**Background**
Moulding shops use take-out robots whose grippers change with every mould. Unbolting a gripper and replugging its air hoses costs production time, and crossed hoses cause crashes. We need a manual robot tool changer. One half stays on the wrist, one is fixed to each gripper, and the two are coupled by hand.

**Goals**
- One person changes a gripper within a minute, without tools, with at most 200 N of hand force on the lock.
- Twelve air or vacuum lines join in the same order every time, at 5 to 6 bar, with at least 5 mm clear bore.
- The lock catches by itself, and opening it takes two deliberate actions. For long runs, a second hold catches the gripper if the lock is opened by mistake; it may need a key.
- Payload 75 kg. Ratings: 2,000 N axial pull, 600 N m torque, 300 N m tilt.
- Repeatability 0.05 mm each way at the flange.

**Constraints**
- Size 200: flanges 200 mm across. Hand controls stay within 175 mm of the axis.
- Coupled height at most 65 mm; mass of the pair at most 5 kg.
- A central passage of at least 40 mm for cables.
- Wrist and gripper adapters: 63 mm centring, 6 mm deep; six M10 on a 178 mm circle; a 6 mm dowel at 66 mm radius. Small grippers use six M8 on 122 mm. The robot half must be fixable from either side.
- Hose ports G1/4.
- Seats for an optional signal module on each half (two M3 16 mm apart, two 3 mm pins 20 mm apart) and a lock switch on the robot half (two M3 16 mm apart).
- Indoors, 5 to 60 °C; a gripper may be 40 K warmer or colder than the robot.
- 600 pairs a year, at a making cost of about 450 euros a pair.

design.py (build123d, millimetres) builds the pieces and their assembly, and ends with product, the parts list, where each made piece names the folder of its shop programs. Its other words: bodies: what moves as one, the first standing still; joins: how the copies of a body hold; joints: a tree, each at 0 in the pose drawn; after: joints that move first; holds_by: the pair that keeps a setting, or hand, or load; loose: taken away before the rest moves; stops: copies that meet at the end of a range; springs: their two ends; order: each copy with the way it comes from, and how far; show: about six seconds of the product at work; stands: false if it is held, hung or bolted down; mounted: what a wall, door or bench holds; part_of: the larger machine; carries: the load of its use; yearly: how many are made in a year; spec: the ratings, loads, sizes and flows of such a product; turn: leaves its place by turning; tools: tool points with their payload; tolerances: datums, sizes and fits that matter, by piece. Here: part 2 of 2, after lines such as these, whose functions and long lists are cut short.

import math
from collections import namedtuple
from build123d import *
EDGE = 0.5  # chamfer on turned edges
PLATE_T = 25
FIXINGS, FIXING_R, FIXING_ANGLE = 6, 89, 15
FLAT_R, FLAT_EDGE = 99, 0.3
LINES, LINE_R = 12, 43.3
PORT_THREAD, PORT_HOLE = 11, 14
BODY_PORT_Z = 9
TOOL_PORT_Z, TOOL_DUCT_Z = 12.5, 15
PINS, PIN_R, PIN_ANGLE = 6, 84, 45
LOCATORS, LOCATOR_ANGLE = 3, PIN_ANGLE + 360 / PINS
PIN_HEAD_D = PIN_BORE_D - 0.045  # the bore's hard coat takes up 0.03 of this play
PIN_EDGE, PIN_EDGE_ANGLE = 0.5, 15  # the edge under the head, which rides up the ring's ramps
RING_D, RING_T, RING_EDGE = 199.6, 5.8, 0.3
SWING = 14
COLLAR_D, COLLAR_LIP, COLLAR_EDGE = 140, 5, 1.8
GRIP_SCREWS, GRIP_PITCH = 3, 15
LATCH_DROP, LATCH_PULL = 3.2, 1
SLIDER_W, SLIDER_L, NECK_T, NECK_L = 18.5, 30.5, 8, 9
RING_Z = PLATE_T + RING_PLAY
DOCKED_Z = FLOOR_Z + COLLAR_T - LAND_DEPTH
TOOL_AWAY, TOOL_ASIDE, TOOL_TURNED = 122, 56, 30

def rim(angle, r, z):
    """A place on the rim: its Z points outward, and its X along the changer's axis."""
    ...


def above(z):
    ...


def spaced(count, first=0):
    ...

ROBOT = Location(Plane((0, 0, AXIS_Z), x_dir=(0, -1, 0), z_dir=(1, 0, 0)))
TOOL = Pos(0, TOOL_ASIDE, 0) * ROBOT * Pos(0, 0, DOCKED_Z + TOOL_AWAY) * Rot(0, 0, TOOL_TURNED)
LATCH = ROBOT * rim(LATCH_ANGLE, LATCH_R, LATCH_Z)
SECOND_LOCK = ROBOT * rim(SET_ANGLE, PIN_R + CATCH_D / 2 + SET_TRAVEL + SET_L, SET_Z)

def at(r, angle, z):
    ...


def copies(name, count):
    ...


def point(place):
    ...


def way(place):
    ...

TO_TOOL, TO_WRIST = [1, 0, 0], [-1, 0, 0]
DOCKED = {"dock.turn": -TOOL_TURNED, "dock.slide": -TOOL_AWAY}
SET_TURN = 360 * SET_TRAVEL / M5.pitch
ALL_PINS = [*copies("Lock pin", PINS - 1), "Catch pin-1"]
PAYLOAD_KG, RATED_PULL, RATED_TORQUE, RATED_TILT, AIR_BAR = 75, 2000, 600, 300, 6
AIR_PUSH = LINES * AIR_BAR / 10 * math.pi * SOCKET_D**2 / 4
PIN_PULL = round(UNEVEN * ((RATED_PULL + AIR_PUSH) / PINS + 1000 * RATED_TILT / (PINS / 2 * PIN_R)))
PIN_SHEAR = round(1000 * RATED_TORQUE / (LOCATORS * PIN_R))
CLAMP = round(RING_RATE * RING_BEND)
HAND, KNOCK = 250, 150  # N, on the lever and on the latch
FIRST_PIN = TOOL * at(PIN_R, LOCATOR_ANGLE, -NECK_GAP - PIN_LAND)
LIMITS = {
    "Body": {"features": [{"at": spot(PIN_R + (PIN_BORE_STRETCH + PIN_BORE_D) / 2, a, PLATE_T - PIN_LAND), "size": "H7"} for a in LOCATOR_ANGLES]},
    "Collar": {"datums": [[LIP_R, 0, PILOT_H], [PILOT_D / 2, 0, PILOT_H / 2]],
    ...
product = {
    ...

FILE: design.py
    "order": [
        {"put": ["Body-1"]},
        {"put": ["Stop pin-1", "Collar dowel-1"], "from": TO_TOOL, "travel": 20},
        {"put": ["Set screw-1"], "from": way(SECOND_LOCK), "travel": 10},
        {"put": copies("Foot O-ring", LINES), "from": TO_TOOL, "travel": 10},
        {"put": ["Lock ring-1"], "from": TO_TOOL, "travel": 20},
        {"group": "spigots", "steps": [
            {"put": ["Collar-1"]},
            {"put": copies("Spigot", LINES), "from": TO_WRIST, "travel": 30},
            {"put": copies("Nose O-ring", LINES), "from": TO_TOOL, "travel": 15}]},
        {"put": ["@spigots"], "from": TO_TOOL, "travel": 30},
        {"put": copies("Collar screw", LINES - 1), "from": TO_WRIST, "travel": 40},
        {"put": ["Grip back-1"], "from": TO_WRIST, "travel": 40},
        {"put": ["Grip front-1"], "from": TO_TOOL, "travel": 20},
        {"put": copies("Grip screw", GRIP_SCREWS), "from": TO_TOOL, "travel": 30},
        {"group": "slider", "steps": [
            {"put": ["Latch slider-1"]},
            {"put": ["Latch pin-1", "Guide pin-1"], "from": [-v for v in way(LATCH)], "travel": 15}]},
        {"put": ["@slider"], "from": way(LATCH), "travel": 20},
        {"put": ["Latch spring-1"], "from": way(LATCH), "travel": 30},
        {"put": ["Latch stem-1"], "from": way(LATCH), "travel": 60},
        {"group": "tool half", "steps": [
            {"put": ["Tool plate-1"]},
            {"put": ["Key pin-1", *ALL_PINS], "from": TO_WRIST, "travel": 20},
            {"put": copies("Pin screw", PINS), "from": TO_WRIST, "travel": 50},
            {"put": ["Blanking screw-1"], "from": TO_TOOL, "travel": 15}]},
        {"put": ["@tool half"], "from": TO_TOOL, "travel": 30},
    ],
    "show": [
        {"move": {"dock.turn": -TOOL_TURNED}, "seconds": 0.7},
        {"move": {"dock.slide": -TOOL_AWAY}, "seconds": 1},
        {"move": {"lock": SWING}, "seconds": 0.7},
        {"move": {"latch": -LATCH_DROP}, "seconds": 0.3},
        {"move": {"second lock": -SET_TURN}, "seconds": 0.4},
        {"move": {"second lock": 0}, "seconds": 0.4},
        {"move": {"latch": LATCH_PULL}, "seconds": 0.4},
        {"move": {"lock": 0}, "seconds": 0.6},
        {"move": {"latch": 0}, "seconds": 0.2},
        {"move": {"dock.slide": 0}, "seconds": 0.9},
        {"move": {"dock.turn": 0}, "seconds": 0.6},
    ],
    # Nothing is powered: there are no drives, boards or cables, and the optional signal modules are left off
    "tools": [{"on": "Tool plate-1", "at": point(TOOL * above(PLATE_T)), "payload_kg": PAYLOAD_KG}],
    "tolerances": LIMITS,
    "stands": False,
    "mounted": ["Body-1"],
    "part_of": "industrial robot",
    "carries": [{"on": ["Lock ring-1"], "newtons": round(RATED_PULL + AIR_PUSH), "way": TO_TOOL}],
    "spec": {
        "grams": 2640 + 1890,
        "mates": [["Body-1", "G1/4"], ["Tool plate-1", "G1/4"], ["Body-1", "M10"], ["Tool plate-1", "M10"], ["Tool plate-1", "M8"],
                  ["Body-1", f"PCD {2 * FIXING_R}"], ["Tool plate-1", f"PCD {2 * FIXING_R}"]],
        "loads": [{"in": "Body-1", "bar": AIR_BAR}, {"in": "Spigot-1", "bar": AIR_BAR}, {"in": "Tool plate-1", "bar": AIR_BAR},
                  {"on": "Lock ring-1", "newtons": PIN_PULL, "way": TO_TOOL, "at": point(ROBOT * at(PIN_R - PIN_HEAD_D / 2 + PIN_EDGE, PIN_ANGLE - SWING, RING_Z))},
                  {"on": "Lock ring-1", "newtons": CLAMP / PINS, "way": TO_TOOL, "at": point(ROBOT * at(PIN_R + PIN_HEAD_D / 2 - PIN_EDGE, PIN_ANGLE - SWING, RING_Z))},
                  {"on": "Collar-1", "newtons": PIN_PULL, "way": TO_TOOL, "at": point(ROBOT * at(COLLAR_D / 2 - EDGE, PIN_ANGLE, RING_Z + RING_T))},
                  {"on": "Lock pin-1", "newtons": PIN_PULL, "way": TO_WRIST, "at": point(FIRST_PIN)},
                  {"on": "Lock pin-1", "newtons": PIN_SHEAR, "way": way(TOOL * rim(LOCATOR_ANGLE + 90, 0, 0)), "at": point(FIRST_PIN)},
                  {"joint": "lock", "newtons": HAND},
                  {"on": "Latch slider-1", "newtons": KNOCK, "way": TO_TOOL, "at": point(LATCH * above(SLIDER_L))}],
        "flows": [{"of": "air", "bar": AIR_BAR, "in": point(ROBOT * rim(a, FLAT_R - PORT_THREAD, BODY_PORT_Z)),
                   "out": point(ROBOT * rim(a, FLAT_R - PORT_THREAD, DOCKED_Z + TOOL_PORT_Z)),
                   "open": {**DOCKED, "lock": SWING}, "bore": 5} for a in spaced(LINES)],
    },
}
